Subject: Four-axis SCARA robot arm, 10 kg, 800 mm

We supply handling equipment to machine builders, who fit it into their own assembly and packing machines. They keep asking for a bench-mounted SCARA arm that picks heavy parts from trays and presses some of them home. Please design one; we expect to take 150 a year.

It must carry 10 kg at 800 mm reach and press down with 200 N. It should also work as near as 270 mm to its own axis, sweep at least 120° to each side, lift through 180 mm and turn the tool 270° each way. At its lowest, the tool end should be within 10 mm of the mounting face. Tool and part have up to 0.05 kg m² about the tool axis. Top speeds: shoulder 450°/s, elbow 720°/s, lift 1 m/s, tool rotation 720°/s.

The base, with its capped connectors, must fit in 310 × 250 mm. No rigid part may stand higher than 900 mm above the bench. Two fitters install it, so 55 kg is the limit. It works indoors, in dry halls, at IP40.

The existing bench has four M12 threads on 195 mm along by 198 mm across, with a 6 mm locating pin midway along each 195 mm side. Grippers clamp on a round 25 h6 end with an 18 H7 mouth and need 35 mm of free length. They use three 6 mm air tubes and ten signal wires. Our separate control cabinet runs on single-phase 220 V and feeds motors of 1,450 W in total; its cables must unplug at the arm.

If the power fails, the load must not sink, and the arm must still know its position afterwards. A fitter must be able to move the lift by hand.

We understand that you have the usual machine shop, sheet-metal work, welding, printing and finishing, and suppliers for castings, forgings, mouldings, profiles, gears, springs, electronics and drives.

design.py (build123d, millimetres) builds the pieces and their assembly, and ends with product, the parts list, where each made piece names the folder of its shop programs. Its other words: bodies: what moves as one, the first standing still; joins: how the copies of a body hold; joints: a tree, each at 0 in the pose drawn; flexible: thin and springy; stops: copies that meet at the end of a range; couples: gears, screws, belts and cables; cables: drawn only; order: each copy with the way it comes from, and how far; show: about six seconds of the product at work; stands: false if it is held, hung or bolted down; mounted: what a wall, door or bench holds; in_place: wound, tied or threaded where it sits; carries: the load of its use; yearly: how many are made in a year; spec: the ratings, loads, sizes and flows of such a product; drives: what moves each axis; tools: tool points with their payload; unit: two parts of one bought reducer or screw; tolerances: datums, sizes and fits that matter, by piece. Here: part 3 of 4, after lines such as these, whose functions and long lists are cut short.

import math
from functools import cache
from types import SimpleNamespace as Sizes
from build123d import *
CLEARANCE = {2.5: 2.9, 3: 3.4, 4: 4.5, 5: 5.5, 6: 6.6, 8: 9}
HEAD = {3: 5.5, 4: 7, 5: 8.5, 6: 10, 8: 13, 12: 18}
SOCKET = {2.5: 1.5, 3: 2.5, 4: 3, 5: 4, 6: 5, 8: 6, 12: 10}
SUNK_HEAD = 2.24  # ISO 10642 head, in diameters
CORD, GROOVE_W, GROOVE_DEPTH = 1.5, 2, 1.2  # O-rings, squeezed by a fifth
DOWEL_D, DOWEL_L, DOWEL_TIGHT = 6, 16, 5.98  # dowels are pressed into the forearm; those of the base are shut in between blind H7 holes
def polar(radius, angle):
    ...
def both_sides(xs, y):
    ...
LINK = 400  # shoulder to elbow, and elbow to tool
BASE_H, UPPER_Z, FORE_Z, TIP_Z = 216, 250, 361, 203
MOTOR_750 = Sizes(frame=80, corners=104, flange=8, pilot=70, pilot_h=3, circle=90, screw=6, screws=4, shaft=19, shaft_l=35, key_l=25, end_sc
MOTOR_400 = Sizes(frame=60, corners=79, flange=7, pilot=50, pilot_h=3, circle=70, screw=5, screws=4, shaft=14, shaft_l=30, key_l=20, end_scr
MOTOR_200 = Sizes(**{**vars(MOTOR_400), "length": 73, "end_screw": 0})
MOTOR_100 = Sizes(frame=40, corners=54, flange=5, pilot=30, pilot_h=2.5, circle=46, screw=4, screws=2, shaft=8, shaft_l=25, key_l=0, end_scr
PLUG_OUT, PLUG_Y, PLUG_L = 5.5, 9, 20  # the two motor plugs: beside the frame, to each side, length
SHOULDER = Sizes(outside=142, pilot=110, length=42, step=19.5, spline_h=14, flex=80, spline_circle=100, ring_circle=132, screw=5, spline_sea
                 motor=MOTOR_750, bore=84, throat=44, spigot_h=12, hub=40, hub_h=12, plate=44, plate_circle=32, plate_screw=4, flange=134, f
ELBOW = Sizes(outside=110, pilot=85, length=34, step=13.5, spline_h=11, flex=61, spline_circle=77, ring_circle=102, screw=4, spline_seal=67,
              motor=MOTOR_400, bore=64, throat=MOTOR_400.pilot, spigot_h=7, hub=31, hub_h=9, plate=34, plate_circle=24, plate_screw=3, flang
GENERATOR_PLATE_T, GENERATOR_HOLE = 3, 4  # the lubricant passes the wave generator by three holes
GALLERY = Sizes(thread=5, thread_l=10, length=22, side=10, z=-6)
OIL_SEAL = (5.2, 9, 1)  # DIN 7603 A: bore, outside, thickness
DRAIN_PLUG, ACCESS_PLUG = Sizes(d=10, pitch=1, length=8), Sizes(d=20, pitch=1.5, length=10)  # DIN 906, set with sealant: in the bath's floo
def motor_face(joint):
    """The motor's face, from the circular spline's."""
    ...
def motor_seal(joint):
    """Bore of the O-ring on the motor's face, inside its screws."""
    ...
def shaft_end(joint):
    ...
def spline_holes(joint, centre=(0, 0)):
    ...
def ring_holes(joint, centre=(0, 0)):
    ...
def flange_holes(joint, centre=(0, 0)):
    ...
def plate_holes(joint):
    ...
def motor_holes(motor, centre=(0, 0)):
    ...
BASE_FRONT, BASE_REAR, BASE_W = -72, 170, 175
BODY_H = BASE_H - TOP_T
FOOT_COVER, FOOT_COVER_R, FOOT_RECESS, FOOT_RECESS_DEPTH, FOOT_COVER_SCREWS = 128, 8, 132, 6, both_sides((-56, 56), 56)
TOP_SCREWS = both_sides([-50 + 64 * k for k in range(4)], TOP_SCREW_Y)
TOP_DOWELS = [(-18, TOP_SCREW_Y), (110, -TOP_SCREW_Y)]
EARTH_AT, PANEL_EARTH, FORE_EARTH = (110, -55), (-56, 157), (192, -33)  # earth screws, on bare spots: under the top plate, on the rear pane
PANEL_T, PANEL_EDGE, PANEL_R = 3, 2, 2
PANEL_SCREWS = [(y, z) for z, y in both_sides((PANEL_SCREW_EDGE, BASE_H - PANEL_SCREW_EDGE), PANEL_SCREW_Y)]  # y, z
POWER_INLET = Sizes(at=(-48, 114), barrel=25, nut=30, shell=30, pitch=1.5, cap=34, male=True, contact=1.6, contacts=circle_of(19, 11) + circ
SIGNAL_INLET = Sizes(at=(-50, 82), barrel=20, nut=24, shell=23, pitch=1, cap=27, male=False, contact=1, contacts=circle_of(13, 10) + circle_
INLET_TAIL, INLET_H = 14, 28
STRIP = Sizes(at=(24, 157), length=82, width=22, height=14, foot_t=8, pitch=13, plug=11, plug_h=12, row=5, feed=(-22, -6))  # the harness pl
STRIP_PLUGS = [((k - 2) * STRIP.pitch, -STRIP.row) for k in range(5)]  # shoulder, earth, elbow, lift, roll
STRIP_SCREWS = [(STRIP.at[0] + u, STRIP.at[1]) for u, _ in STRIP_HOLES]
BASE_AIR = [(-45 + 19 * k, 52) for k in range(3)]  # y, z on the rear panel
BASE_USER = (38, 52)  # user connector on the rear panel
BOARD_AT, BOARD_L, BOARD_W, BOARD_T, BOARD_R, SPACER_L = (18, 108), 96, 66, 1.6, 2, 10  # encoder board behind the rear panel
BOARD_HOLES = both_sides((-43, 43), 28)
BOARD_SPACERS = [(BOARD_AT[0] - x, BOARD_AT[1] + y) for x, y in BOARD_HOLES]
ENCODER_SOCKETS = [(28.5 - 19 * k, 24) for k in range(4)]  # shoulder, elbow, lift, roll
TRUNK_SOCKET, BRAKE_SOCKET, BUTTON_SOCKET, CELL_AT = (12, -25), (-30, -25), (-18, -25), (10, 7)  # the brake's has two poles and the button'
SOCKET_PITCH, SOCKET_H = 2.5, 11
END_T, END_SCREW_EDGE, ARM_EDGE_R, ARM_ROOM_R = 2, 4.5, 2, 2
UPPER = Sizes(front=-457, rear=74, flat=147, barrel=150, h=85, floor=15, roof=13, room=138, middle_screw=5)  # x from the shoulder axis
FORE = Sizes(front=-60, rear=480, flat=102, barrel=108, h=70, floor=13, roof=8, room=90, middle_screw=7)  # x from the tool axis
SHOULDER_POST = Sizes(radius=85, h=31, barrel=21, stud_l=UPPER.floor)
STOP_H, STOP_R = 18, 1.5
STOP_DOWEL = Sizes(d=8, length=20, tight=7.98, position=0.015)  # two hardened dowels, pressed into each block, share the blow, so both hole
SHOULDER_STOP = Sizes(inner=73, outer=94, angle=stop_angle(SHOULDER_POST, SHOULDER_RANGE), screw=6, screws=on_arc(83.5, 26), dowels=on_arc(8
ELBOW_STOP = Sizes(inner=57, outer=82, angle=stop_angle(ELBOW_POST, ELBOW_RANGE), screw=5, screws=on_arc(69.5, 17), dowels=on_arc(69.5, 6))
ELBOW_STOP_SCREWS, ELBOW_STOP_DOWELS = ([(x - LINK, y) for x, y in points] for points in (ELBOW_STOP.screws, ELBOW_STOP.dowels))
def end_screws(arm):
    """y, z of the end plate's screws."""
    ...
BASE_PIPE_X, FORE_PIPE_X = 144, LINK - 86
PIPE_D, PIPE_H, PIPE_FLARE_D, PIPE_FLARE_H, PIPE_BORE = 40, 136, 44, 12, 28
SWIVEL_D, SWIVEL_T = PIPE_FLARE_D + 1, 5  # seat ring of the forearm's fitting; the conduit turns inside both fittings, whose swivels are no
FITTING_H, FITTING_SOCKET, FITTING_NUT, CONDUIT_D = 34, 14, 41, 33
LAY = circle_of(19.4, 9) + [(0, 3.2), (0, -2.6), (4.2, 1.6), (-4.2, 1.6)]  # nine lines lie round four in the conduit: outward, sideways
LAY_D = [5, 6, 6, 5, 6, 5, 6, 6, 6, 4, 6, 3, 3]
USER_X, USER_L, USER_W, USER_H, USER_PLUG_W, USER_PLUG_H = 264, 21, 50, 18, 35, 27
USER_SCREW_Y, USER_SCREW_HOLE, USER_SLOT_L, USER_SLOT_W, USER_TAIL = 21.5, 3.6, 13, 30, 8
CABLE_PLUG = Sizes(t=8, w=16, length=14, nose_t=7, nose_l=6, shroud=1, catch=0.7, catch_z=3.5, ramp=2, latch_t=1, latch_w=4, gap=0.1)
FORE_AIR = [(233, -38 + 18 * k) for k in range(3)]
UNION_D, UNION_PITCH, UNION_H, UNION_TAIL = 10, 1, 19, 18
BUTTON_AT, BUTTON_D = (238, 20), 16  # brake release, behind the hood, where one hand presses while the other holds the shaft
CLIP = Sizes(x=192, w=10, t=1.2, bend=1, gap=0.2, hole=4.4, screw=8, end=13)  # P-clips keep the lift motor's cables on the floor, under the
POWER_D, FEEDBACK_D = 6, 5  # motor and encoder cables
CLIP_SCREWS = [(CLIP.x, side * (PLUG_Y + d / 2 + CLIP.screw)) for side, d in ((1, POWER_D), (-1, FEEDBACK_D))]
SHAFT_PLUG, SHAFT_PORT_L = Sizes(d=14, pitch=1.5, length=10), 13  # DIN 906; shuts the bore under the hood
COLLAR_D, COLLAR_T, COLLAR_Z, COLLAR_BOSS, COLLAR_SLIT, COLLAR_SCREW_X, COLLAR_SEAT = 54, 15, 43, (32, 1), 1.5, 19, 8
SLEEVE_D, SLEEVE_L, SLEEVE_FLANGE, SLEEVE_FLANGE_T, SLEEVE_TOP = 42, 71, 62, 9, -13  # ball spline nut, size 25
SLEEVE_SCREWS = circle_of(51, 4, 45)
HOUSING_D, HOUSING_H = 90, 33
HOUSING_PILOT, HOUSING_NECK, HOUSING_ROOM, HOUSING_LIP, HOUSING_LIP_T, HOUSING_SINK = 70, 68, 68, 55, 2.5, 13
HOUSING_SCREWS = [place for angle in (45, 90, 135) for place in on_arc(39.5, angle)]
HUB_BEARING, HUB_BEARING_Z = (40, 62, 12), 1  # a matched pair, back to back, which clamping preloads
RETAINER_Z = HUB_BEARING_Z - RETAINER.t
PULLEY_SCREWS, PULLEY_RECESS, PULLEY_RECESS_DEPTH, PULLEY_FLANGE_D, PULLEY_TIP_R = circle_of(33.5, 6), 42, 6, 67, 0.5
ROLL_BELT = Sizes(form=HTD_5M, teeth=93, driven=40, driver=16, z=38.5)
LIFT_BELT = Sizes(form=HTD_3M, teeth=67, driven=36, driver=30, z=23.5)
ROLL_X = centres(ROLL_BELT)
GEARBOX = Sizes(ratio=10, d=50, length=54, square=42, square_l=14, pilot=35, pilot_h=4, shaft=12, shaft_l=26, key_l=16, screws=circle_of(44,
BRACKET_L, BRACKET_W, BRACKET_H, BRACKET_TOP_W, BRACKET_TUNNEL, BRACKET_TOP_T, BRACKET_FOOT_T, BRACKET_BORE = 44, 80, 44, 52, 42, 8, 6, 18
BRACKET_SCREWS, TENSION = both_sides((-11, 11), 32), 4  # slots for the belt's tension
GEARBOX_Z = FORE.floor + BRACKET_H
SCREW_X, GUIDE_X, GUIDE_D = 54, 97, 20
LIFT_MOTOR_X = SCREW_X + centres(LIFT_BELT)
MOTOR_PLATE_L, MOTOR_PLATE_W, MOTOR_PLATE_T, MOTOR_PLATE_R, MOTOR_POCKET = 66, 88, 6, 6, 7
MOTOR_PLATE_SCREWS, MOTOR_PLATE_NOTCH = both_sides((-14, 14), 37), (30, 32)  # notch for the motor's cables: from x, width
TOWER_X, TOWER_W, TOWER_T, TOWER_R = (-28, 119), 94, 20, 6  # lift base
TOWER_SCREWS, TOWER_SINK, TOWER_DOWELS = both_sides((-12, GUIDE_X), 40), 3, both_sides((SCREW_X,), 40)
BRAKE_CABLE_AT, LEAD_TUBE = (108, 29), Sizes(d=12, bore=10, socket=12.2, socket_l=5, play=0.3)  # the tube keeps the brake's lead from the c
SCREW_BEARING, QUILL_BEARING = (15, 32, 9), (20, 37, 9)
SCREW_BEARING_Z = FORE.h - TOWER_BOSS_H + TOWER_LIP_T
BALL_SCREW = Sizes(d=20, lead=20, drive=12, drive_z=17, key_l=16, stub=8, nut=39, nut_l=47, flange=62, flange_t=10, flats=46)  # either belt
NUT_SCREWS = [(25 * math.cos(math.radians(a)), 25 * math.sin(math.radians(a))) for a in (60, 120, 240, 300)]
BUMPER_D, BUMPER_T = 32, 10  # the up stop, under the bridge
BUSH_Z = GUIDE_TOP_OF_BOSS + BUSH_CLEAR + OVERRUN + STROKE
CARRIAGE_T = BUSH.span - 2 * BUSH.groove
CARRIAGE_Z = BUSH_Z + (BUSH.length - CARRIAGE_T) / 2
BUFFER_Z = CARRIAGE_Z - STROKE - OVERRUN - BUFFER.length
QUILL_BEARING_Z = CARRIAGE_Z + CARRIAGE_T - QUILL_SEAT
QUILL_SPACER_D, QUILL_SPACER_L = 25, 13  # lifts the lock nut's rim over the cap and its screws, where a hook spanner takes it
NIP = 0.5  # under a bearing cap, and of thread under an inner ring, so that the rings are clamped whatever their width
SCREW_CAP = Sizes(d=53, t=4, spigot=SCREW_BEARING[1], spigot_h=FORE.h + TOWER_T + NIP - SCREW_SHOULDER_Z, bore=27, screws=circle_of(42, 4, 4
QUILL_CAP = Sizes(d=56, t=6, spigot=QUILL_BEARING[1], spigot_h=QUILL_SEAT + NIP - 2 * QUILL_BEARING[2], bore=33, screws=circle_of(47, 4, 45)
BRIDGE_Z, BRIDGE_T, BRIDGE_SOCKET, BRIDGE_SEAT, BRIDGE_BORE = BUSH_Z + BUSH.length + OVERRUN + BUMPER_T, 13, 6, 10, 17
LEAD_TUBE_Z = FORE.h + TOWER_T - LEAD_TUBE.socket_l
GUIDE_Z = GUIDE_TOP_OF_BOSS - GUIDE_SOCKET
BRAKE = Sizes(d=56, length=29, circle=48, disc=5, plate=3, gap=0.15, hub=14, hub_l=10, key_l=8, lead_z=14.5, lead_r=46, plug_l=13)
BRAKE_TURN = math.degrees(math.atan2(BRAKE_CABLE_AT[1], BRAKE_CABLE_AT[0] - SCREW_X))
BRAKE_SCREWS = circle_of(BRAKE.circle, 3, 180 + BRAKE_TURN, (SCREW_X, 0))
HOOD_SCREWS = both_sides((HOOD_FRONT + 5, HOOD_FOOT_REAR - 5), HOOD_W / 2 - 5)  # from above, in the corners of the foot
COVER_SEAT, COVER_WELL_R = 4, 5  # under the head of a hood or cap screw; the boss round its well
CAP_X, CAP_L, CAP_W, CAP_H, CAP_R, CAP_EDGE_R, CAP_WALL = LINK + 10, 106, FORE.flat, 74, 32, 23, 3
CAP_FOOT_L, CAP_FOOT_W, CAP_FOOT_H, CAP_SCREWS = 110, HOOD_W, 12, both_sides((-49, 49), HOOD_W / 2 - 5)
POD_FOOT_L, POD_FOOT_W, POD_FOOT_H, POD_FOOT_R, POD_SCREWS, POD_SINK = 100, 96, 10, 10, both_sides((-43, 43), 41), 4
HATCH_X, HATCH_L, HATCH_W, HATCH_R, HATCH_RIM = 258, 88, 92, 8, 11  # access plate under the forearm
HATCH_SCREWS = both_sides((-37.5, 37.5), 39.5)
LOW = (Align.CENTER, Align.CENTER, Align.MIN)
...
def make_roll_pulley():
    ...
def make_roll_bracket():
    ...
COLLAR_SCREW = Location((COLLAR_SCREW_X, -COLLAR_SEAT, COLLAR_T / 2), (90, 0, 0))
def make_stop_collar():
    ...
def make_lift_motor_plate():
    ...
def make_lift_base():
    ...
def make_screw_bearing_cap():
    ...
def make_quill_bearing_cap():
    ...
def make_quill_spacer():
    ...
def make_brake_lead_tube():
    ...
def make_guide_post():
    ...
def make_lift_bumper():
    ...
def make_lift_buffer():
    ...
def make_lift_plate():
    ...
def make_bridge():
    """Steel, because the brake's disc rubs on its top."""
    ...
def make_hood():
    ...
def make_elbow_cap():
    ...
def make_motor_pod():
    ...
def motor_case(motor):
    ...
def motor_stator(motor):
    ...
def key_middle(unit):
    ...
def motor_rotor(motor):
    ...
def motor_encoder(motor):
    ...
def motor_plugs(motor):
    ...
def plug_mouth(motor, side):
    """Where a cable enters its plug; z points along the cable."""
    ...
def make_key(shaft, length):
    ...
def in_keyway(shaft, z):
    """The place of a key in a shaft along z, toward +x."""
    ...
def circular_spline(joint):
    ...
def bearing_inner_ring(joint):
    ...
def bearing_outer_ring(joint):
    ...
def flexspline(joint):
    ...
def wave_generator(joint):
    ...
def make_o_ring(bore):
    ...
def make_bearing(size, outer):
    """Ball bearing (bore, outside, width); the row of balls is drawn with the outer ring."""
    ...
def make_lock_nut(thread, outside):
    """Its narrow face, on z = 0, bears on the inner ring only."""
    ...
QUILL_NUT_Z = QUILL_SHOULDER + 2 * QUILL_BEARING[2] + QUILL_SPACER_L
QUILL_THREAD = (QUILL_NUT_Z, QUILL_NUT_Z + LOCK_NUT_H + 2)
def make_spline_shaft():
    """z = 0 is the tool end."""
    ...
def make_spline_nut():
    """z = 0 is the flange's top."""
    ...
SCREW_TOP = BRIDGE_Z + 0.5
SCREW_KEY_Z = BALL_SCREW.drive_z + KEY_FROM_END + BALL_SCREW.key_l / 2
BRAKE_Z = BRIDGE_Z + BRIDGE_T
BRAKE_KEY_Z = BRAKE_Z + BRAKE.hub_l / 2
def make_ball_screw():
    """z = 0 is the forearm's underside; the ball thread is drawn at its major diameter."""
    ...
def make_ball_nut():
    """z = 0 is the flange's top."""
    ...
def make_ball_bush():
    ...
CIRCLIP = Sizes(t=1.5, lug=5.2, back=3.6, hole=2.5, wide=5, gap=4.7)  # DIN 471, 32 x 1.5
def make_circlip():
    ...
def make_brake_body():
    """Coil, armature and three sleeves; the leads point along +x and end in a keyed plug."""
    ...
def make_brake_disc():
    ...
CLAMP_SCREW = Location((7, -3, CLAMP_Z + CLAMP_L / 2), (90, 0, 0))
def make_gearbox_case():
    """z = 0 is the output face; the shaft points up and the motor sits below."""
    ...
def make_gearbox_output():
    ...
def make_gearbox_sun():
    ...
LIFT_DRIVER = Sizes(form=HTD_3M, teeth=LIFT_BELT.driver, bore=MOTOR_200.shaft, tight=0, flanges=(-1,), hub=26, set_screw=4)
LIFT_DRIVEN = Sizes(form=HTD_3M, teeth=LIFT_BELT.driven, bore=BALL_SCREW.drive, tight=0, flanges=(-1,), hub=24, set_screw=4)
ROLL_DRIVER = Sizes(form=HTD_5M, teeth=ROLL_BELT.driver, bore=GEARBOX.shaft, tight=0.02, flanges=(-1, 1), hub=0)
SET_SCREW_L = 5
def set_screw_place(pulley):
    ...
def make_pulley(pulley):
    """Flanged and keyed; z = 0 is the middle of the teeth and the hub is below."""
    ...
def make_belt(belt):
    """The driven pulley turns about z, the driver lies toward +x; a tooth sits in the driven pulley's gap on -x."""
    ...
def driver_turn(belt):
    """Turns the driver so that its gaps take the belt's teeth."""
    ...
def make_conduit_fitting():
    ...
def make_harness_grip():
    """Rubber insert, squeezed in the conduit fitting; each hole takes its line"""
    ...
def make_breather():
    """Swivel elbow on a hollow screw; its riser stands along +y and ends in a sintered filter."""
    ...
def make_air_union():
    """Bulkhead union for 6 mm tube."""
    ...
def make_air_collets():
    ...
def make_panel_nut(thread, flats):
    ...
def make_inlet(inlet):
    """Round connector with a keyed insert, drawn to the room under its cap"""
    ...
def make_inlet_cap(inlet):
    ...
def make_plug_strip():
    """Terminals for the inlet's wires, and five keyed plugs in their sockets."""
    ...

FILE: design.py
def make_cable_clip(d):
    """Drawn shut; the cable runs along y, and the screw is toward +x."""
    loop, bend, lower, upper = (d + CLIP.t) / 2, CLIP.bend + CLIP.t / 2, CLIP.t / 2, 1.5 * CLIP.t + CLIP.gap
    fall = math.degrees(math.asin((loop + lower - upper - bend) / (loop + bend)))
    knee, end = polar(loop + bend, fall)[0], d / 2 + CLIP.end
    with BuildPart() as clip:
        with BuildLine(Plane.XZ) as path:
            Line((end, lower), (0, lower))
            CenterArc((0, loop + lower), loop, -90, -270 - fall)
            CenterArc((knee, upper + bend), bend, 180 - fall, 90 + fall)
            Line((knee, upper), (end, upper))
        with BuildSketch(Plane((end, 0, lower), (0, 1, 0), (-1, 0, 0))):
            Rectangle(CLIP.w, CLIP.t)
        sweep(path=path.line)
        with Locations((d / 2 + CLIP.screw, 0)):
            Cylinder(CLIP.hole / 2, d, align=LOW, mode=Mode.SUBTRACT)
        fillet(clip.edges().filter_by(Axis.Z).group_by(Axis.X)[-1], 0.4 * CLIP.w)
    return clip.part

SHROUD_X, CATCH_Z, CABLE_PLUG_END = CABLE_PLUG.nose_t / 2 + CABLE_PLUG.shroud, -USER_TAIL - CABLE_PLUG.catch_z, -USER_TAIL - CABLE_PLUG.length
HIGH = (Align.CENTER, Align.CENTER, Align.MAX)


def make_user_connector(plugged):
    """Panel socket, open or with its hooded plug latched on; its back is a shrouded header, with a catch for the cable's plug."""
    p = CABLE_PLUG
    with BuildPart() as socket:
        extrude(window(-USER_L / 2, USER_L / 2, USER_W, 1, 0), amount=USER_H)
        if plugged:
            extrude(window(0.5 - USER_L / 2, USER_L / 2 - 0.5, USER_PLUG_W - 1, 1, USER_H), amount=1)
            extrude(window(-USER_L / 2, USER_L / 2, USER_PLUG_W, 1.5, USER_H + 1), amount=USER_PLUG_H - 1)
            fillet(socket.edges().group_by(Axis.Z)[-1], 1)
        else:
            extrude(window(-USER_SLOT_L / 2, USER_SLOT_L / 2, USER_SLOT_W, 3, USER_H), amount=-USER_TAIL, mode=Mode.SUBTRACT)
        extrude(window(0.5 - USER_SLOT_L / 2, USER_SLOT_L / 2 - 0.5, USER_SLOT_W - 1, 3, 0), amount=-USER_TAIL)
        with Locations((0, 0, -USER_TAIL)):
            Box(2 * SHROUD_X, p.w + 2 * p.shroud, p.nose_l, align=HIGH)
            Box(p.nose_t + p.gap, p.w + p.gap, p.nose_l, align=HIGH, mode=Mode.SUBTRACT)
        with BuildSketch(Plane.XZ):
            Polygon((SHROUD_X, CATCH_Z), (SHROUD_X, CATCH_Z - p.ramp), (SHROUD_X + p.catch, CATCH_Z), align=None)
        extrude(amount=p.latch_w / 2, both=True)
        with Locations(*over(both_sides((0,), USER_SCREW_Y), USER_H)):
            hole((CLEARANCE[3], USER_H))
    return socket.part


def make_user_cable_plug():
    """As it sits in the back of a panel socket, with its latch over the catch."""
    p = CABLE_PLUG
    barb, arm, face, root = SHROUD_X + p.gap, SHROUD_X + p.catch + p.gap, CATCH_Z + p.gap, CABLE_PLUG_END + p.latch_t
    with BuildPart() as plug:
        with Locations((0, 0, -USER_TAIL)):
            Box(p.nose_t, p.w, p.nose_l, align=HIGH)
        with Locations((0, 0, CABLE_PLUG_END)):
            Box(p.t, p.w, p.length - p.nose_l, align=LOW)
        with BuildSketch(Plane.XZ):
            Polygon((0, CABLE_PLUG_END), (arm + p.latch_t, CABLE_PLUG_END), (arm + p.latch_t, face + p.ramp), (arm, face + p.ramp), (barb, face), (arm, face), (arm, root), (0, root), align=None)
        extrude(amount=p.latch_w / 2, both=True)
    return plug.part


BUTTON_DEPTH = 26


def make_button():
    with BuildPart() as button:
        revolve(turned([(0, 2.3), (12, 2.3), (12, 2), (16.4, 2), (18, 1.2), (18, 0), (BUTTON_D, 0), (BUTTON_D, -15), (14, -15), (14, -BUTTON_DEPTH), (0, -BUTTON_DEPTH)]), axis=Axis.Z)
        with Locations((-2, 0, -BUTTON_DEPTH - 7), (2, 0, -BUTTON_DEPTH - 7)):
            Box(0.5, 2.8, 7, align=LOW)
    return button.part


def make_board_socket(poles):
    """Shrouded header with its keyed plug in it."""
    length = (poles + 1) * SOCKET_PITCH
    with BuildPart() as socket:
        Box(length, 5.8, 7, align=LOW)
        Box(length - 1.6, 4.1, SOCKET_H, align=LOW)
    return socket.part


CELL_D, CELL_L, CELL_Z = 14.5, 50.5, 8.5


def make_cell_holder():
    with BuildPart() as holder:  # its thin sides reach over the cell's middle
        Box(CELL_L + 6, CELL_D + 2, CELL_Z + 4, align=LOW)
        with Locations(Location((0, 0, CELL_Z), (0, 90, 0))):
            Cylinder(CELL_D / 2, CELL_L, mode=Mode.SUBTRACT)
        with Locations((0, 0, CELL_Z)):
            Box(CELL_L, CELL_D - 0.7, CELL_D, align=LOW, mode=Mode.SUBTRACT)
        with Locations((0, 0, CELL_Z - CELL_D / 2)):
            Box(CELL_L, CELL_D, CELL_D / 2, align=LOW, mode=Mode.SUBTRACT)
    return holder.part


def make_cell():
    with BuildPart() as cell:
        revolve(turned([(0, 0), (CELL_D, 0), (CELL_D, CELL_L - 1), (5, CELL_L - 1), (5, CELL_L), (0, CELL_L)]), axis=Axis.Z)
    return cell.part


def make_board_spacer():
    with BuildPart() as spacer:
        extrude(hexagon(5.5, 0), amount=SPACER_L)
        Cylinder(1.5, SPACER_L, align=LOW, mode=Mode.SUBTRACT)
    return spacer.part


LUG_T, LUG_L, LUG_AXIS = 0.8, 17, 2.3


def make_earth_lug():
    with BuildPart() as lug:
        with BuildSketch():
            Circle(4)
            Rectangle(9, 4, align=(Align.MIN, Align.CENTER))
            Circle(2.15, mode=Mode.SUBTRACT)
        extrude(amount=LUG_T)
        with Locations(*endwise([(0, LUG_AXIS)], 7, 1)):
            Cylinder(2.2, LUG_L - 7, align=LOW)
    return lug.part


# ================================================================== bought: fasteners
@cache
def make_screw(standard, m, length):
    tip = min(0.12 * m, 0.6)
    shank = [(0, -length), (m - 2 * tip, -length), (m, tip - length)]
    head, socket, depth = {
        "ISO4762": lambda: ([(m, 0), (HEAD[m], 0), (HEAD[m], 0.9 * m), (HEAD[m] - 0.2 * m, m), (0, m)], SOCKET[m], 0.55 * m),
        "ISO7380": lambda: ([(m, 0), (1.9 * m, 0), (1.9 * m, 0.08 * m), (1.6 * m, 0.3 * m), (0.9 * m, 0.55 * m), (0, 0.55 * m)], SOCKET[m] - 0.5, 0.33 * m),
        "ISO10642": lambda: ([(m, (m - SUNK_HEAD * m) / 2), (SUNK_HEAD * m, 0), (0, 0)], 0.62 * m, 0.44 * m),
        "ISO4026": lambda: ([(m, 0), (0, 0)], m / 2, 0.49 * m),
    }[standard]()
    with BuildPart() as screw:
        revolve(turned(shank + head), axis=Axis.Z)
        extrude(hexagon(socket, head[-1][1]), amount=-depth, mode=Mode.SUBTRACT)
    return screw.part


def make_taper_plug(plug):
    """DIN 906; its thread tapers 1:16 and is drawn at its middle diameter"""
    with BuildPart() as part:
        with Locations((0, 0, -plug.length / 2)):
            Cylinder(plug.d / 2, plug.length)
        chamfer(part.edges().group_by(Axis.Z)[0] + part.edges().group_by(Axis.Z)[-1], 0.6 * plug.pitch)
        extrude(hexagon(plug.d / 2, 0), amount=-plug.length / 2, mode=Mode.SUBTRACT)
    return part.part


LOCKING_NUT = {3: (5.5, 2.4, 4), 4: (7, 3.2, 5)}  # ISO 10511: flats, height of the hexagon, height in all


def make_locking_nut(m):
    flats, metal, height = LOCKING_NUT[m]
    with BuildPart() as nut:
        extrude(hexagon(flats, 0), amount=metal)
        with Locations((0, 0, metal)):
            Cone(0.475 * flats, 0.4 * flats, height - metal, align=LOW)
        Cylinder(m / 2, height, align=LOW, mode=Mode.SUBTRACT)
    return nut.part


WASHER = {4: (4.3, 9, 0.8), 5: (5.3, 10, 1)}  # ISO 7089


@cache
def make_tube(bore, outside, length):
    with BuildPart() as tube:
        Cylinder(outside / 2, length, align=LOW)
        Cylinder(bore / 2, length, align=LOW, mode=Mode.SUBTRACT)
    return tube.part


SPRING_WASHER = Sizes(d=7.6, t=0.9, width=1.5, split=0.3)  # DIN 127 B, M4; it stands 1.8 high until it is tightened


def make_spring_washer():
    w = SPRING_WASHER
    with BuildPart() as washer:
        add(make_tube(w.d - 2 * w.width, w.d, w.t))
        with Locations(Location((w.d / 2, 0, w.t / 2), (30, 0, 0))):
            Box(w.d / 2, w.split, 4 * w.t, mode=Mode.SUBTRACT)
    return washer.part


def make_dowel(d, length):
    with BuildPart() as dowel:
        revolve(turned(chamfered([(0, 0), (d, 0), (d, length), (0, length)], 1, 2, size=0.1 * d)), axis=Axis.Z)
    return dowel.part


# ================================================================== places
FLIP = Rot(180, 0, 0)
ON_TOP = Pos(0, 0, BODY_H)
ON_UPPER = Pos(0, 0, UPPER_Z)
ON_FORE = Pos(-2 * LINK, 0, FORE_Z)
ON_ROOF = ON_FORE * Pos(0, 0, FORE.h)
ON_REAR = Location(Plane.YZ.offset(BASE_REAR))
ON_PANEL = ON_REAR * Pos(0, 0, PANEL_T)
ON_BOARD = Location(Plane((BASE_REAR - SPACER_L, *BOARD_AT), (0, -1, 0), (-1, 0, 0)))
AT_SHOULDER = Pos(0, 0, BASE_H - SHOULDER.sunk)
AT_ELBOW = ON_FORE * Pos(LINK, 0, ELBOW.sunk) * Rot(0, 0, 90) * FLIP
AT_SHOULDER_MOTOR = AT_SHOULDER * Pos(0, 0, motor_face(SHOULDER))
AT_ELBOW_MOTOR = AT_ELBOW * Pos(0, 0, motor_face(ELBOW))
AT_ELBOW_FLANGE = AT_ELBOW_MOTOR * Pos(0, 0, ELBOW.flange_t)
AT_FILLER, AT_VENT = [AT_ELBOW_FLANGE * gallery for gallery in GALLERIES]
AT_LIFT_MOTOR = ON_FORE * Pos(LIFT_MOTOR_X, 0, MOTOR_POCKET - MOTOR_PLATE_T)
AT_BRACKET = ON_FORE * Pos(ROLL_X, 0, FORE.floor)
AT_GEARBOX = ON_FORE * Pos(ROLL_X, 0, GEARBOX_Z) * FLIP
AT_ROLL_MOTOR = AT_GEARBOX * Pos(0, 0, -GEARBOX.length)
AT_SCREW = ON_FORE * Pos(SCREW_X, 0, 0)
AT_GUIDE = ON_FORE * Pos(GUIDE_X, 0, 0)
AT_CARRIAGE = ON_FORE * Pos(0, 0, CARRIAGE_Z)
AT_BRAKE = AT_SCREW * Pos(0, 0, BRAKE_Z) * Rot(0, 0, BRAKE_TURN)
AT_TIP = Pos(-2 * LINK, 0, TIP_Z)
AT_BASE_USER = ON_PANEL * Pos(*BASE_USER) * Rot(0, 0, 90)
AT_STRIP = ON_REAR * Pos(*STRIP.at) * FLIP
AT_BUTTON = ON_ROOF * Pos(*BUTTON_AT)
AT_CLIPS = [ON_FORE * Pos(CLIP.x, side * PLUG_Y, FORE.floor) * Rot(0, 0, side * 90) for side in (1, -1)]
CLIP_TOP = FORE.floor + 2 * CLIP.t + CLIP.gap
AT_FORE_USER = ON_ROOF * Pos(USER_X, 0)
AT_FITTINGS = [Pos(BASE_PIPE_X, 0, BASE_H + PIPE_H), ON_ROOF * Pos(FORE_PIPE_X, 0, PIPE_H + SWIVEL_T)]
AT_EARTH = ON_TOP * Pos(*EARTH_AT) * Rot(0, 0, 180) * FLIP
AT_PANEL_EARTH = ON_REAR * Pos(*PANEL_EARTH) * FLIP
AT_FORE_EARTH = ON_FORE * Pos(*FORE_EARTH, FORE.floor)
ON_EARTH_LUGS = [at * Pos(0, 0, LUG_T) for at in (AT_EARTH, AT_FORE_EARTH)]
ON_EARTH_WASHERS = [at * Pos(0, 0, WASHER[4][2]) for at in ON_EARTH_LUGS]
AT_SHOULDER_POST = ON_UPPER * Pos(-SHOULDER_POST.radius, 0) * FLIP
AT_ELBOW_POST = ON_FORE * Pos(*FORE_POST) * FLIP
AT_SHOULDER_STOP, AT_ELBOW_STOP = Pos(0, 0, BASE_H), ON_UPPER * Pos(-LINK, 0, UPPER.h)
LIFT_TURN, ROLL_TURN = Rot(0, 0, driver_turn(LIFT_BELT)), Rot(0, 0, driver_turn(ROLL_BELT) + 90)
AT_LIFT_DRIVER = ON_FORE * Pos(LIFT_MOTOR_X, 0, LIFT_BELT.z) * LIFT_TURN
AT_LIFT_DRIVEN = AT_SCREW * Pos(0, 0, LIFT_BELT.z) * FLIP
AT_ROLL_DRIVER = ON_FORE * Pos(ROLL_X, 0, ROLL_BELT.z) * FLIP * ROLL_TURN


def on(frame, places):
    return [frame * place for place in places]


def facing(x, way):
    """A plate that stands across x and looks along way."""
    return Location(Plane((x, 0, 0), (0, way, 0), (way, 0, 0)))


def joint_screws(name, joint, at, spline_l, ring_l, flange_l, motor_l):
    motor, face, plate = joint.motor, motor_face(joint), shaft_end(joint) + GENERATOR_PLATE_T
    return {
        f"{name} spline screw": ("ISO4762", joint.screw, spline_l, on(at, under(spline_holes(joint), joint.sunk - joint.wall + sink(joint.screw)))),
        f"{name} ring screw": ("ISO4762", joint.screw, ring_l, on(at, under(ring_holes(joint), joint.step + sink(joint.screw)))),
        f"{name} flange screw": ("ISO4762", joint.flange_screw, flange_l, on(at, under(flange_holes(joint), face))),
        f"{name} motor screw": ("ISO4762", motor.screw, motor_l, on(at, under(motor_holes(motor), face - motor.flange))),
        f"{name} shaft screw": ("ISO4762", motor.end_screw, 16, on(at, over([(0, 0)], plate))),
        f"{name} generator screw": ("ISO4762", joint.plate_screw, 10, on(at, over(plate_holes(joint), plate))),
    }


SCREWS = {  # standard, thread, length, places; class 10.9 in reducers and stops, 8.8 elsewhere; all but the oil screw and those of covers are set with thread locker; earth lugs have a spring washer or a locking nut too
    **joint_screws("Shoulder", SHOULDER, AT_SHOULDER, 35, 30, 20, 16),
    **joint_screws("Elbow", ELBOW, AT_ELBOW, 25, 25, 20, 16),
    "Oil screw": ("ISO4762", GALLERY.thread, 8, [AT_FILLER * Pos(0, 0, OIL_SEAL[2])]),
    "Top plate screw": ("ISO4762", 6, 25, over(TOP_SCREWS, BASE_H - sink(6))),
    "Foot cover screw": ("ISO7380", 5, 12, under(FOOT_COVER_SCREWS, FOOT_RECESS_DEPTH - END_T)),
    "Front panel screw": ("ISO10642", 3, 10, endwise(PANEL_SCREWS, BASE_FRONT - PANEL_T, -1)),
    "Rear panel screw": ("ISO10642", 3, 10, on(ON_PANEL, over(PANEL_SCREWS))),
    "Spacer screw": ("ISO10642", 3, 8, on(ON_PANEL, over(BOARD_SPACERS))),
    "Strip screw": ("ISO10642", 3, 10, on(ON_PANEL, over(STRIP_SCREWS))),
    "Board screw": ("ISO7380", 3, 5, on(ON_BOARD, over(BOARD_HOLES, BOARD_T))),
    "Base socket screw": ("ISO7380", 3, 25, on(AT_BASE_USER, over(both_sides((0,), USER_SCREW_Y), USER_H))),
    "Earth screw": ("ISO4762", 4, 10, [at * Pos(0, 0, SPRING_WASHER.t) for at in ON_EARTH_WASHERS]),
    "Panel earth screw": ("ISO7380", 4, 10, on(ON_PANEL, over([PANEL_EARTH]))),
    "Shoulder stop screw": ("ISO4762", SHOULDER_STOP.screw, 30, over(SHOULDER_STOP.screws, BASE_H + STOP_H)),
    "Elbow stop screw": ("ISO4762", ELBOW_STOP.screw, 30, on(ON_UPPER, over(ELBOW_STOP_SCREWS, UPPER.h + STOP_H))),
    "Upper arm end screw": ("ISO10642", 2.5, 8, on(ON_UPPER, endwise(end_screws(UPPER), UPPER.front - END_T, -1) + endwise(end_screws(UPPER), UPPER.rear + END_T, 1))),
    "Forearm end screw": ("ISO10642", 2.5, 8, on(ON_FORE, endwise(end_screws(FORE), FORE.front - END_T, -1) + endwise(end_screws(FORE), FORE.rear + END_T, 1))),
    "Access plate screw": ("ISO10642", 2.5, 8, on(ON_FORE, under(moved(HATCH_SCREWS, HATCH_X)))),
    "Forearm socket screw": ("ISO7380", 3, 25, on(ON_ROOF, over(FORE_USER_SCREWS, USER_H))),
    "Clip screw": ("ISO7380", 4, 10, on(ON_FORE, over(CLIP_SCREWS, CLIP_TOP + WASHER[4][2]))),
    "Hood screw": ("ISO4762", 3, 10, on(ON_ROOF, over(HOOD_SCREWS, COVER_SEAT))),
    "Cap screw": ("ISO4762", 3, 10, on(ON_ROOF, over(moved(CAP_SCREWS, CAP_X), COVER_SEAT))),
    "Pod screw": ("ISO4762", 3, 12, on(ON_FORE, under(moved(POD_SCREWS, LIFT_MOTOR_X), POD_SINK - POD_FOOT_H))),
    "Housing screw": ("ISO4762", 4, 30, on(ON_FORE, under(HOUSING_SCREWS, HOUSING_SINK - HOUSING_H))),
    "Roll pulley screw": ("ISO4762", 3, 16, on(ON_FORE, over(PULLEY_SCREWS, PULLEY_TOP - PULLEY_RECESS_DEPTH))),
    "Spline nut screw": ("ISO4762", 5, 16, on(ON_FORE, under(SLEEVE_SCREWS, SLEEVE_TOP - SLEEVE_FLANGE_T))),
    "Roll bracket screw": ("ISO4762", 5, 16, on(AT_BRACKET, over(BRACKET_SCREWS, BRACKET_FOOT_T + WASHER[5][2]))),
    "Gearbox screw": ("ISO4762", 4, 12, on(AT_GEARBOX, over(GEARBOX.screws, BRACKET_TOP_T - sink(4)))),
    "Roll motor screw": ("ISO4762", 4, 12, on(AT_ROLL_MOTOR, under(motor_holes(MOTOR_100), -MOTOR_100.flange))),
    "Gearbox clamp screw": ("ISO4762", 3, 10, [AT_GEARBOX * CLAMP_SCREW]),
    "Lift motor screw": ("ISO4762", 5, 12, on(AT_LIFT_MOTOR, under(motor_holes(MOTOR_200), -MOTOR_200.flange))),
    "Motor plate screw": ("ISO4762", 4, 12, on(AT_LIFT_MOTOR, under(MOTOR_PLATE_SCREWS, -WASHER[4][2]))),
    "Lift set screw": ("ISO4026", LIFT_DRIVER.set_screw, SET_SCREW_L, [AT_LIFT_DRIVER * set_screw_place(LIFT_DRIVER), AT_LIFT_DRIVEN * set_screw_place(LIFT_DRIVEN)]),
    "Lift base screw": ("ISO4762", 5, 25, on(ON_ROOF, over(TOWER_SCREWS, TOWER_T - TOWER_SINK))),
    "Screw cap screw": ("ISO10642", 4, 12, on(ON_ROOF, over(moved(SCREW_CAP.screws, SCREW_X), TOWER_T + NIP + SCREW_CAP.t))),
    "Guide post screw": ("ISO4762", 8, 25, on(AT_GUIDE, under([(0, 0)], FORE.h) + over([(0, 0)], BRAKE_Z))),
    "Ball nut screw": ("ISO4762", 5, 20, on(AT_CARRIAGE, under(moved(NUT_SCREWS, SCREW_X), -BALL_SCREW.flange_t))),
    "Quill cap screw": ("ISO4762", 4, 14, on(AT_CARRIAGE, over(QUILL_CAP.screws, CARRIAGE_T + NIP + QUILL_CAP.t))),
    "Brake screw": ("ISO4762", 3, 35, on(ON_FORE, over(BRAKE_SCREWS, BRAKE_Z + BRAKE.length))),
    "Collar screw": ("ISO4762", 4, 25, [AT_TIP * Pos(0, 0, COLLAR_Z) * COLLAR_SCREW]),
}


def screws(name):
    *size, places = SCREWS[name]
    return [place * make_screw(*size) for place in places]


def copies(places, piece):
    return [place * piece for place in places]


if __name__ == "__main__":
    hub_bearings = on(ON_FORE, [Pos(0, 0, HUB_BEARING_Z + k * HUB_BEARING[2]) for k in range(2)])
    stop_dowels = [place for at, stop in ((AT_SHOULDER_STOP, SHOULDER_STOP), (AT_ELBOW_STOP, ELBOW_STOP)) for place in on(at, over(stop.dowels, -STOP_DOWEL.length / 2))]
    screw_bearings = on(AT_SCREW, [Pos(0, 0, SCREW_BEARING_Z + k * SCREW_BEARING[2]) for k in range(2)])
    quill_bearings = on(ON_FORE, [Pos(0, 0, QUILL_BEARING_Z + k * QUILL_BEARING[2]) for k in range(2)])
    air_unions = on(ON_PANEL, over(BASE_AIR)) + on(ON_ROOF, over(FORE_AIR))
    seal_z = GROOVE_DEPTH - CORD / 2
    assembly = Compound(children=[
        # base
        Location() * make_base(),  # Base-1
        *copies(over(TOP_DOWELS, BODY_H - DOWEL_L / 2) + on(ON_ROOF, over(TOWER_DOWELS, -FORE.roof)), make_dowel(DOWEL_D, DOWEL_L)),  # Dowel
        ON_TOP * make_top_plate(),  # Top plate-1
        *screws("Top plate screw"),  # Top plate screw
        AT_SHOULDER_STOP * make_shoulder_stop_block(),  # Shoulder stop block-1
        *copies(stop_dowels, make_dowel(STOP_DOWEL.d, STOP_DOWEL.length)),  # Stop dowel
        *screws("Shoulder stop screw"),  # Shoulder stop screw
        Pos(0, 0, FOOT_RECESS_DEPTH - END_T) * make_foot_cover(),  # Foot cover-1
        *screws("Foot cover screw"),  # Foot cover screw
        facing(BASE_FRONT, -1) * make_front_panel(),  # Front panel-1
        *screws("Front panel screw"),  # Front panel screw
        ON_REAR * make_rear_panel(),  # Rear panel-1
        *screws("Rear panel screw"),  # Rear panel screw
        ON_PANEL * Pos(*POWER_INLET.at) * make_inlet(POWER_INLET),  # Power connector-1
        ON_REAR * Pos(*POWER_INLET.at) * FLIP * make_panel_nut(POWER_INLET.barrel, POWER_INLET.nut),  # Power connector nut-1
        ON_PANEL * Pos(*POWER_INLET.at) * make_inlet_cap(POWER_INLET),  # Power connector cap-1
        ON_PANEL * Pos(*SIGNAL_INLET.at) * make_inlet(SIGNAL_INLET),  # Signal connector-1
        ON_REAR * Pos(*SIGNAL_INLET.at) * FLIP * make_panel_nut(SIGNAL_INLET.barrel, SIGNAL_INLET.nut),  # Connector nut-1
        ON_PANEL * Pos(*SIGNAL_INLET.at) * make_inlet_cap(SIGNAL_INLET),  # Connector cap-1
        AT_STRIP * make_plug_strip(),  # Plug strip-1
        *screws("Strip screw"),  # Strip screw
        *copies(air_unions, make_air_union()),  # Air union
        *copies(air_unions, make_air_collets()),  # Air union collets
        *copies(on(ON_REAR, under(BASE_AIR)), make_panel_nut(UNION_D, 13)),  # Air union nut
        AT_BASE_USER * make_user_connector(plugged=False),  # User socket-1
        *copies([AT_BASE_USER, AT_FORE_USER], make_user_cable_plug()),  # User cable plug
        *screws("Base socket screw"),  # Base socket screw
        *copies(on(ON_REAR, under(BASE_USER_SCREWS)), make_locking_nut(3)),  # Socket nut
        *copies(on(ON_REAR, under(BOARD_SPACERS)), make_board_spacer()),  # Board spacer
        *screws("Spacer screw"),  # Spacer screw
        ON_BOARD * make_encoder_board(),  # Encoder board-1
        *screws("Board screw"),  # Board screw
        *copies(on(ON_BOARD, over(ENCODER_SOCKETS, BOARD_T)), make_board_socket(6)),  # Encoder socket
        ON_BOARD * Pos(*BRAKE_SOCKET, BOARD_T) * make_board_socket(2),  # Brake socket-1
        ON_BOARD * Pos(*BUTTON_SOCKET, BOARD_T) * make_board_socket(3),  # Button socket-1
        ON_BOARD * Pos(*TRUNK_SOCKET, BOARD_T) * make_board_socket(12),  # Trunk socket-1
        ON_BOARD * Pos(*CELL_AT, BOARD_T) * make_cell_holder(),  # Cell holder-1
        ON_BOARD * Pos(CELL_AT[0] - CELL_L / 2, CELL_AT[1], BOARD_T + CELL_Z) * Rot(0, 90, 0) * make_cell(),  # Encoder cell-1
        *copies([AT_EARTH, AT_PANEL_EARTH, AT_FORE_EARTH], make_earth_lug()),  # Earth lug
        *copies(ON_EARTH_LUGS, make_tube(*WASHER[4])),  # Earth washer
        *copies(ON_EARTH_WASHERS, make_spring_washer()),  # Earth spring washer
        *screws("Earth screw"),  # Earth screw
        *screws("Panel earth screw"),  # Panel earth screw
        AT_PANEL_EARTH * Pos(0, 0, LUG_T) * make_locking_nut(4),  # Earth nut-1
        # shoulder
        AT_SHOULDER * circular_spline(SHOULDER),  # Shoulder circular spline-1
        AT_SHOULDER * bearing_inner_ring(SHOULDER),  # Shoulder bearing inner ring-1
        AT_SHOULDER * bearing_outer_ring(SHOULDER),  # Shoulder bearing outer ring-1
        AT_SHOULDER * flexspline(SHOULDER),  # Shoulder flexspline-1
        AT_SHOULDER * wave_generator(SHOULDER),  # Shoulder wave generator-1
        AT_SHOULDER * Pos(0, 0, seal_z) * make_o_ring(SHOULDER.spline_seal),  # Shoulder spline seal-1
        AT_SHOULDER * Pos(0, 0, SHOULDER.length - seal_z) * make_o_ring(SHOULDER.ring_seal),  # Shoulder ring seal-1
        *screws("Shoulder spline screw"),  # Shoulder spline screw
        *screws("Shoulder ring screw"),  # Shoulder ring screw
        AT_SHOULDER_MOTOR * Pos(0, 0, SHOULDER.flange_t) * make_shoulder_motor_flange(),  # Shoulder motor flange-1
        AT_SHOULDER_MOTOR * Pos(0, 0, SHOULDER.flange_t + SEAL_GROOVE_Z + GROOVE_W / 2) * make_o_ring(SHOULDER.bore - 2.5),  # Shoulder flange seal-1
        AT_SHOULDER_MOTOR * Pos(0, 0, seal_z) * make_o_ring(motor_seal(SHOULDER)),  # Shoulder motor seal-1
        *screws("Shoulder flange screw"),  # Shoulder flange screw
        AT_SHOULDER_MOTOR * motor_case(MOTOR_750),  # Shoulder motor-1
        AT_SHOULDER_MOTOR * motor_stator(MOTOR_750),  # Shoulder stator-1
        AT_SHOULDER_MOTOR * motor_rotor(MOTOR_750),  # Shoulder rotor-1
        AT_SHOULDER_MOTOR * motor_encoder(MOTOR_750),  # Shoulder encoder-1
        AT_SHOULDER_MOTOR * motor_plugs(MOTOR_750),  # Shoulder plugs-1
        *screws("Shoulder motor screw"),  # Shoulder motor screw
        AT_SHOULDER_MOTOR * in_keyway(MOTOR_750.shaft, key_middle(MOTOR_750)) * make_key(MOTOR_750.shaft, MOTOR_750.key_l),  # Shoulder key-1
        AT_SHOULDER * Pos(0, 0, shaft_end(SHOULDER)) * make_shoulder_generator_plate(),  # Shoulder generator plate-1
        *screws("Shoulder shaft screw"),  # Shoulder shaft screw
        *screws("Shoulder generator screw"),  # Shoulder generator screw
        # upper arm
        ON_UPPER * make_upper_arm(),  # Upper arm-1
        *copies(on(ON_UPPER, [facing(UPPER.front, -1), facing(UPPER.rear, 1)]), make_upper_arm_end_plate()),  # Upper arm end plate
        *screws("Upper arm end screw"),  # Upper arm end screw
        AT_SHOULDER_POST * make_shoulder_post_core(),  # Shoulder post core-1
        AT_SHOULDER_POST * make_shoulder_stop_post(),  # Shoulder stop post-1
        AT_ELBOW_STOP * make_elbow_stop_block(),  # Elbow stop block-1

        *screws("Elbow stop screw"),  # Elbow stop screw
        # elbow
        AT_ELBOW * circular_spline(ELBOW),  # Elbow circular spline-1
        AT_ELBOW * bearing_inner_ring(ELBOW),  # Elbow bearing inner ring-1
        AT_ELBOW * bearing_outer_ring(ELBOW),  # Elbow bearing outer ring-1
        AT_ELBOW * flexspline(ELBOW),  # Elbow flexspline-1
        AT_ELBOW * wave_generator(ELBOW),  # Elbow wave generator-1
        AT_ELBOW * Pos(0, 0, seal_z) * make_o_ring(ELBOW.spline_seal),  # Elbow spline seal-1
        AT_ELBOW * Pos(0, 0, ELBOW.length - seal_z) * make_o_ring(ELBOW.ring_seal),  # Elbow ring seal-1
        *screws("Elbow spline screw"),  # Elbow spline screw
        *screws("Elbow ring screw"),  # Elbow ring screw
        AT_ELBOW_FLANGE * make_elbow_motor_flange(),  # Elbow motor flange-1
        AT_ELBOW_FLANGE * Pos(0, 0, SEAL_GROOVE_Z + GROOVE_W / 2) * make_o_ring(ELBOW.bore - 2.5),  # Elbow flange seal-1
        AT_ELBOW_MOTOR * Pos(0, 0, seal_z) * make_o_ring(motor_seal(ELBOW)),  # Elbow motor seal-1
        *screws("Elbow flange screw"),  # Elbow flange screw
        AT_ELBOW_MOTOR * motor_case(MOTOR_400),  # Elbow motor-1
        AT_ELBOW_MOTOR * motor_stator(MOTOR_400),  # Elbow stator-1
        AT_ELBOW_MOTOR * motor_rotor(MOTOR_400),  # Elbow rotor-1
        AT_ELBOW_MOTOR * motor_encoder(MOTOR_400),  # Elbow encoder-1
        AT_ELBOW_MOTOR * motor_plugs(MOTOR_400),  # Elbow plugs-1
        *screws("Elbow motor screw"),  # Elbow motor screw
        AT_ELBOW_MOTOR * in_keyway(MOTOR_400.shaft, key_middle(MOTOR_400)) * make_key(MOTOR_400.shaft, MOTOR_400.key_l),  # Elbow key-1
        AT_ELBOW * Pos(0, 0, shaft_end(ELBOW)) * make_elbow_generator_plate(),  # Elbow generator plate-1
        *screws("Elbow shaft screw"),  # Elbow shaft screw
        *screws("Elbow generator screw"),  # Elbow generator screw
        AT_FILLER * make_tube(*OIL_SEAL),  # Oil screw seal-1
        *screws("Oil screw"),  # Oil screw
        AT_VENT * make_breather(),  # Breather-1
        ON_UPPER * Pos(-LINK, 0, UPPER.h - UPPER.roof) * FLIP * make_taper_plug(DRAIN_PLUG),  # Oil drain plug-1
        ON_UPPER * Pos(-LINK, 0) * FLIP * make_taper_plug(ACCESS_PLUG),  # Drain access plug-1
        # forearm and its covers
        ON_FORE * make_forearm(),  # Forearm-1
        *copies(on(ON_FORE, [facing(FORE.front, -1), facing(FORE.rear, 1)]), make_forearm_end_plate()),  # Forearm end plate
        *screws("Forearm end screw"),  # Forearm end screw
        ON_FORE * Pos(HATCH_X, 0, END_T) * FLIP * make_access_plate(),  # Access plate-1
        *screws("Access plate screw"),  # Access plate screw
        AT_ELBOW_POST * make_elbow_post_core(),  # Elbow post core-1
        AT_ELBOW_POST * make_elbow_stop_post(),  # Elbow stop post-1
        AT_FORE_USER * make_user_connector(plugged=True),  # User connector-1
        *screws("Forearm socket screw"),  # Forearm socket screw
        AT_BUTTON * make_button(),  # Brake release button-1
        AT_BUTTON * Pos(0, 0, -FORE.roof) * FLIP * make_panel_nut(BUTTON_D, 18),  # Button nut-1
        AT_CLIPS[0] * make_cable_clip(POWER_D),  # Motor cable clip-1
        AT_CLIPS[1] * make_cable_clip(FEEDBACK_D),  # Encoder cable clip-1
        *copies(on(ON_FORE, over(CLIP_SCREWS, CLIP_TOP)), make_tube(*WASHER[4])),  # Clip washer
        *screws("Clip screw"),  # Clip screw
        ON_ROOF * make_hood(),  # Hood-1
        *screws("Hood screw"),  # Hood screw
        ON_ROOF * Pos(CAP_X, 0) * make_elbow_cap(),  # Elbow cap-1
        *screws("Cap screw"),  # Cap screw
        ON_FORE * Pos(LIFT_MOTOR_X, 0) * make_motor_pod(),  # Motor pod-1
        *screws("Pod screw"),  # Pod screw
        # conduit ends
        *copies([Pos(BASE_PIPE_X, 0, BASE_H), ON_ROOF * Pos(FORE_PIPE_X, 0)], make_standpipe()),  # Standpipe
        ON_ROOF * Pos(FORE_PIPE_X, 0, PIPE_H) * make_swivel_ring(),  # Swivel ring-1
        *copies(AT_FITTINGS, make_conduit_fitting()),  # Conduit fitting
        *copies([AT_FITTINGS[0], AT_FITTINGS[1] * Rot(0, 180, 0)], make_harness_grip()),  # Harness grip
        # roll axis
        ON_FORE * make_spline_housing(),  # Spline housing-1
        *screws("Housing screw"),  # Housing screw
        *copies(hub_bearings, make_bearing(HUB_BEARING, True)),  # Hub bearing outer ring
        *copies(hub_bearings, make_bearing(HUB_BEARING, False)),  # Hub bearing inner ring
        ON_FORE * Pos(0, 0, RETAINER_Z) * make_bearing_retainer(),  # Bearing retainer-1
        ON_FORE * make_spline_hub(),  # Spline hub-1
        ON_FORE * Pos(0, 0, PULLEY_FLANGE_Z) * make_pulley_flange(),  # Pulley flange-1
        ON_FORE * make_roll_pulley(),  # Roll pulley-1
        *screws("Roll pulley screw"),  # Roll pulley screw
        ON_FORE * Pos(0, 0, SLEEVE_TOP) * make_spline_nut(),  # Spline nut-1
        *screws("Spline nut screw"),  # Spline nut screw
        ON_FORE * Pos(0, 0, ROLL_BELT.z) * make_belt(ROLL_BELT),  # Roll belt-1
        AT_BRACKET * make_roll_bracket(),  # Roll bracket-1
        *copies(on(AT_BRACKET, over(BRACKET_SCREWS, BRACKET_FOOT_T)), make_tube(*WASHER[5])),  # Roll bracket washer
        *screws("Roll bracket screw"),  # Roll bracket screw
        AT_GEARBOX * make_gearbox_case(),  # Roll gearbox-1
        AT_GEARBOX * ROLL_TURN * make_gearbox_output(),  # Roll gearbox output-1
        AT_GEARBOX * make_gearbox_sun(),  # Roll gearbox input-1
        *screws("Gearbox clamp screw"),  # Gearbox clamp screw
        *screws("Gearbox screw"),  # Gearbox screw
        AT_GEARBOX * ROLL_TURN * in_keyway(GEARBOX.shaft, key_middle(GEARBOX)) * make_key(GEARBOX.shaft, GEARBOX.key_l),  # Gearbox key-1
        AT_ROLL_DRIVER * make_pulley(ROLL_DRIVER),  # Gearbox pulley-1
        AT_ROLL_MOTOR * motor_case(MOTOR_100),  # Roll motor-1
        AT_ROLL_MOTOR * motor_stator(MOTOR_100),  # Roll stator-1
        AT_ROLL_MOTOR * motor_rotor(MOTOR_100),  # Roll rotor-1
        AT_ROLL_MOTOR * motor_encoder(MOTOR_100),  # Roll encoder-1
        AT_ROLL_MOTOR * motor_plugs(MOTOR_100),  # Roll plugs-1
        *screws("Roll motor screw"),  # Roll motor screw
        # lift axis
        AT_LIFT_MOTOR * make_lift_motor_plate(),  # Lift motor plate-1
        *copies(on(AT_LIFT_MOTOR, under(MOTOR_PLATE_SCREWS)), make_tube(*WASHER[4])),  # Motor plate washer
        *screws("Motor plate screw"),  # Motor plate screw
        AT_LIFT_MOTOR * motor_case(MOTOR_200),  # Lift motor-1
        AT_LIFT_MOTOR * motor_stator(MOTOR_200),  # Lift stator-1
        AT_LIFT_MOTOR * LIFT_TURN * motor_rotor(MOTOR_200),  # Lift rotor-1
        AT_LIFT_MOTOR * motor_encoder(MOTOR_200),  # Lift encoder-1
        AT_LIFT_MOTOR * motor_plugs(MOTOR_200),  # Lift plugs-1
        *screws("Lift motor screw"),  # Lift motor screw
        AT_LIFT_MOTOR * LIFT_TURN * in_keyway(MOTOR_200.shaft, key_middle(MOTOR_200)) * make_key(MOTOR_200.shaft, MOTOR_200.key_l),  # Lift motor key-1
        AT_LIFT_DRIVER * make_pulley(LIFT_DRIVER),  # Lift motor pulley-1
        AT_SCREW * Pos(0, 0, LIFT_BELT.z) * make_belt(LIFT_BELT),  # Lift belt-1
        AT_LIFT_DRIVEN * make_pulley(LIFT_DRIVEN),  # Ball screw pulley-1
        *screws("Lift set screw"),  # Lift set screw
        AT_SCREW * in_keyway(BALL_SCREW.drive, SCREW_KEY_Z) * make_key(BALL_SCREW.drive, BALL_SCREW.key_l),  # Ball screw key-1
        ON_ROOF * make_lift_base(),  # Lift base-1
        *screws("Lift base screw"),  # Lift base screw
        *copies(screw_bearings, make_bearing(SCREW_BEARING, True)),  # Fixed bearing outer ring
        *copies(screw_bearings, make_bearing(SCREW_BEARING, False)),  # Fixed bearing inner ring
        ON_ROOF * Pos(SCREW_X, 0, TOWER_T + NIP) * make_screw_bearing_cap(),  # Screw bearing cap-1
        *screws("Screw cap screw"),  # Screw cap screw
        AT_SCREW * make_ball_screw(),  # Ball screw-1
        screw_bearings[0] * FLIP * make_lock_nut(SCREW_BEARING[0], 25),  # Screw lock nut-1
        AT_CARRIAGE * Pos(SCREW_X, 0) * make_ball_nut(),  # Ball nut-1
        *screws("Ball nut screw"),  # Ball nut screw
        AT_GUIDE * Pos(0, 0, GUIDE_Z) * make_guide_post(),  # Guide post-1
        *screws("Guide post screw"),  # Guide post screw
        ON_FORE * Pos(0, 0, BUFFER_Z) * make_lift_buffer(),  # Lift buffer-1
        AT_GUIDE * Pos(0, 0, BRIDGE_Z - BUMPER_T) * make_lift_bumper(),  # Lift bumper-1
        AT_CARRIAGE * make_lift_plate(),  # Lift plate-1
        AT_GUIDE * Pos(0, 0, BUSH_Z) * make_ball_bush(),  # Ball bush-1
        *copies(on(AT_GUIDE, [Pos(0, 0, CARRIAGE_Z - CIRCLIP.t), Pos(0, 0, CARRIAGE_Z + CARRIAGE_T)]), make_circlip()),  # Bush circlip
        *copies(quill_bearings, make_bearing(QUILL_BEARING, True)),  # Quill bearing outer ring
        *copies(quill_bearings, make_bearing(QUILL_BEARING, False)),  # Quill bearing inner ring
        AT_CARRIAGE * Pos(0, 0, CARRIAGE_T + NIP) * make_quill_bearing_cap(),  # Quill bearing cap-1
        *screws("Quill cap screw"),  # Quill cap screw
        ON_FORE * Pos(*BRAKE_CABLE_AT, LEAD_TUBE_Z) * make_brake_lead_tube(),  # Brake lead tube-1
        ON_FORE * Pos(0, 0, BRIDGE_Z) * make_bridge(),  # Bridge-1
        AT_SCREW * Pos(0, 0, SCREW_TOP) * make_bearing(SCREW_BEARING, True),  # Floating bearing outer ring-1
        AT_SCREW * Pos(0, 0, SCREW_TOP) * make_bearing(SCREW_BEARING, False),  # Floating bearing inner ring-1
        AT_SCREW * in_keyway(BALL_SCREW.stub, BRAKE_KEY_Z) * make_key(BALL_SCREW.stub, BRAKE.key_l),  # Brake key-1
        AT_SCREW * Pos(0, 0, BRAKE_Z) * make_brake_disc(),  # Lift brake disc-1
        AT_BRAKE * make_brake_body(),  # Lift brake-1
        *screws("Brake screw"),  # Brake screw
        # tool shaft
        AT_TIP * make_spline_shaft(),  # Spline shaft-1
        AT_TIP * Pos(0, 0, QUILL_THREAD[1]) * make_taper_plug(SHAFT_PLUG),  # Shaft plug-1
        AT_TIP * Pos(0, 0, QUILL_NUT_Z - QUILL_SPACER_L) * make_quill_spacer(),  # Quill spacer-1
        AT_TIP * Pos(0, 0, QUILL_NUT_Z) * make_lock_nut(QUILL_BEARING[0], 32),  # Quill lock nut-1
        AT_TIP * Pos(0, 0, COLLAR_Z) * make_stop_collar(),  # Stop collar-1
        *screws("Collar screw"),  # Collar screw
    ])


# ================================================================== harness
def run(body, radius, *points):
    """Points and directions along a broken line whose corners are rounded."""
    points = [Vector(p) for p in points]
    ways = [(b - a).normalized() for a, b in zip(points, points[1:])]
    stations = [(points[0], ways[0])]
    for corner, a, b in zip(points[1:], ways, ways[1:]):
        reach = radius * math.tan(math.radians(a.get_angle(b)) / 2)
        stations += [(corner - a * reach, a), (corner + b * reach, b)]
    return [[body, [round(v, 2) for v in p], [round(v, 3) for v in way]] for p, way in stations + [(points[-1], ways[-1])]]


def spot(frame, *point):
    return (frame * Pos(*point)).position


SERVICE_LOOP, TUBE_IN = 72, 10  # slack that lets the rear panel be drawn off with all its plugs in; length of air tube in its union
BASE_MOUTH_Z = BASE_H + PIPE_H + FITTING_H - FITTING_SOCKET
FORE_MOUTH_Z = FORE_Z + FORE.h + PIPE_H + SWIVEL_T + FITTING_H - FITTING_SOCKET
ARCH = [("base", BASE_PIPE_X, BASE_MOUTH_Z, 90), ("base", 136, 480, 97), ("base", 102, 635, 113), ("upper arm", 0, 756, 146), ("upper arm", -200, 811, 180), ("upper arm", -LINK, 761, 218),
        ("forearm", -472, 665, 252), ("forearm", FORE_PIPE_X - 2 * LINK, FORE_MOUTH_Z, 270)]  # the conduit's middle: body, x, z, heading; it is fast at its two ends only, and its crown sways with the arm


def arch(out=0, side=0):
    turns = [(body, x, z, math.cos(math.radians(a)), math.sin(math.radians(a))) for body, x, z, a in ARCH]
    return [[body, [round(x + out * s, 2), round(side, 2), round(z - out * c, 2)], [round(c, 3), 0, round(s, 3)]] for body, x, z, c, s in turns]


def through_conduit(line, finish, start, level, *onward):
    """From the rear panel or the board, up the standpipe, over the arch, and along the forearm at that level."""
    d, (out, side) = LAY_D[line], LAY[line]
    loop = [start - Vector(SERVICE_LOOP, 0, 0)]
    if start.Z > STRIP.at[1]:  # from the strip it lies sideways
        loop.append(start - Vector(SERVICE_LOOP, SERVICE_LOOP, -6))
    elif start.Z < SIGNAL_INLET.at[1]:  # from below it rises clear of the strip
        loop.append(Vector(loop[0].X, side, STRIP.at[1]))
    in_base = run("base", 3.7 * d, start, *loop, (BASE_PIPE_X + out, side, BODY_H - 14), (BASE_PIPE_X + out, side, BASE_H))
    in_forearm = run("forearm", 3.7 * d, spot(ON_ROOF, FORE_PIPE_X - out, side, 10), spot(ON_FORE, FORE_PIPE_X - out, side, level), *onward)
    return {"d": d, "finish": finish, "through": in_base + arch(out, side) + in_forearm}


def rising_to(end, level):
    """The last corner, under or over a plug, and the plug."""
    return Vector(end.X, end.Y, FORE_Z + level), end


def motor_plug(frame, motor, side):
    return (frame * plug_mouth(motor, side)).position


def board_plug(at):
    return spot(ON_BOARD, *at, BOARD_T + SOCKET_H)


def in_base(d, finish, *points):
    return {"d": d, "finish": finish, "through": run("base", 3.7 * d, *points)}


def to_shoulder(d, finish, start, side):
    """Hangs in a loop beside the motor."""
    plug = motor_plug(AT_SHOULDER_MOTOR, MOTOR_750, side)
    x, y = plug.X + 40, side * 62
    return in_base(d, finish, start, (x, start.Y, start.Z), (x, y, start.Z - 15), (x, y, plug.Z - 25), (x, plug.Y, plug.Z), plug)


def past_gearbox(side, level):
    """To the roll motor's plug."""
    plug = motor_plug(AT_ROLL_MOTOR, MOTOR_100, side)
    return Vector(plug.X + 4, plug.Y, FORE_Z + level), plug + Vector(4, 0, -45), plug + Vector(0, 0, -8), plug


def through_clip(d, side):
    """Along the forearm's floor to the lift motor's plug."""
    level = FORE.floor + CLIP.t + d / 2
    return level, spot(ON_FORE, CLIP.x + 40, side * PLUG_Y, level), *rising_to(motor_plug(AT_LIFT_MOTOR, MOTOR_200, side), level)


SHOULDER_PLUG, EARTH_PLUG, ELBOW_PLUG, LIFT_PLUG, ROLL_PLUG = [spot(AT_STRIP, *p, STRIP.height + STRIP.plug_h) for p in STRIP_PLUGS]
POWER_TAIL, STRIP_FEED = spot(ON_REAR, *POWER_INLET.at, -INLET_TAIL), spot(AT_STRIP, STRIP.feed[0], -STRIP.feed[1], STRIP.height)
EARTH_PIN = POWER_TAIL + Vector(0, -7, 0)
POWER, FEEDBACK, EARTH, AIR = "orange rubber", "green rubber", "yellow plastic", "blue plastic"
AHEAD = Vector(-1, 0, 0)
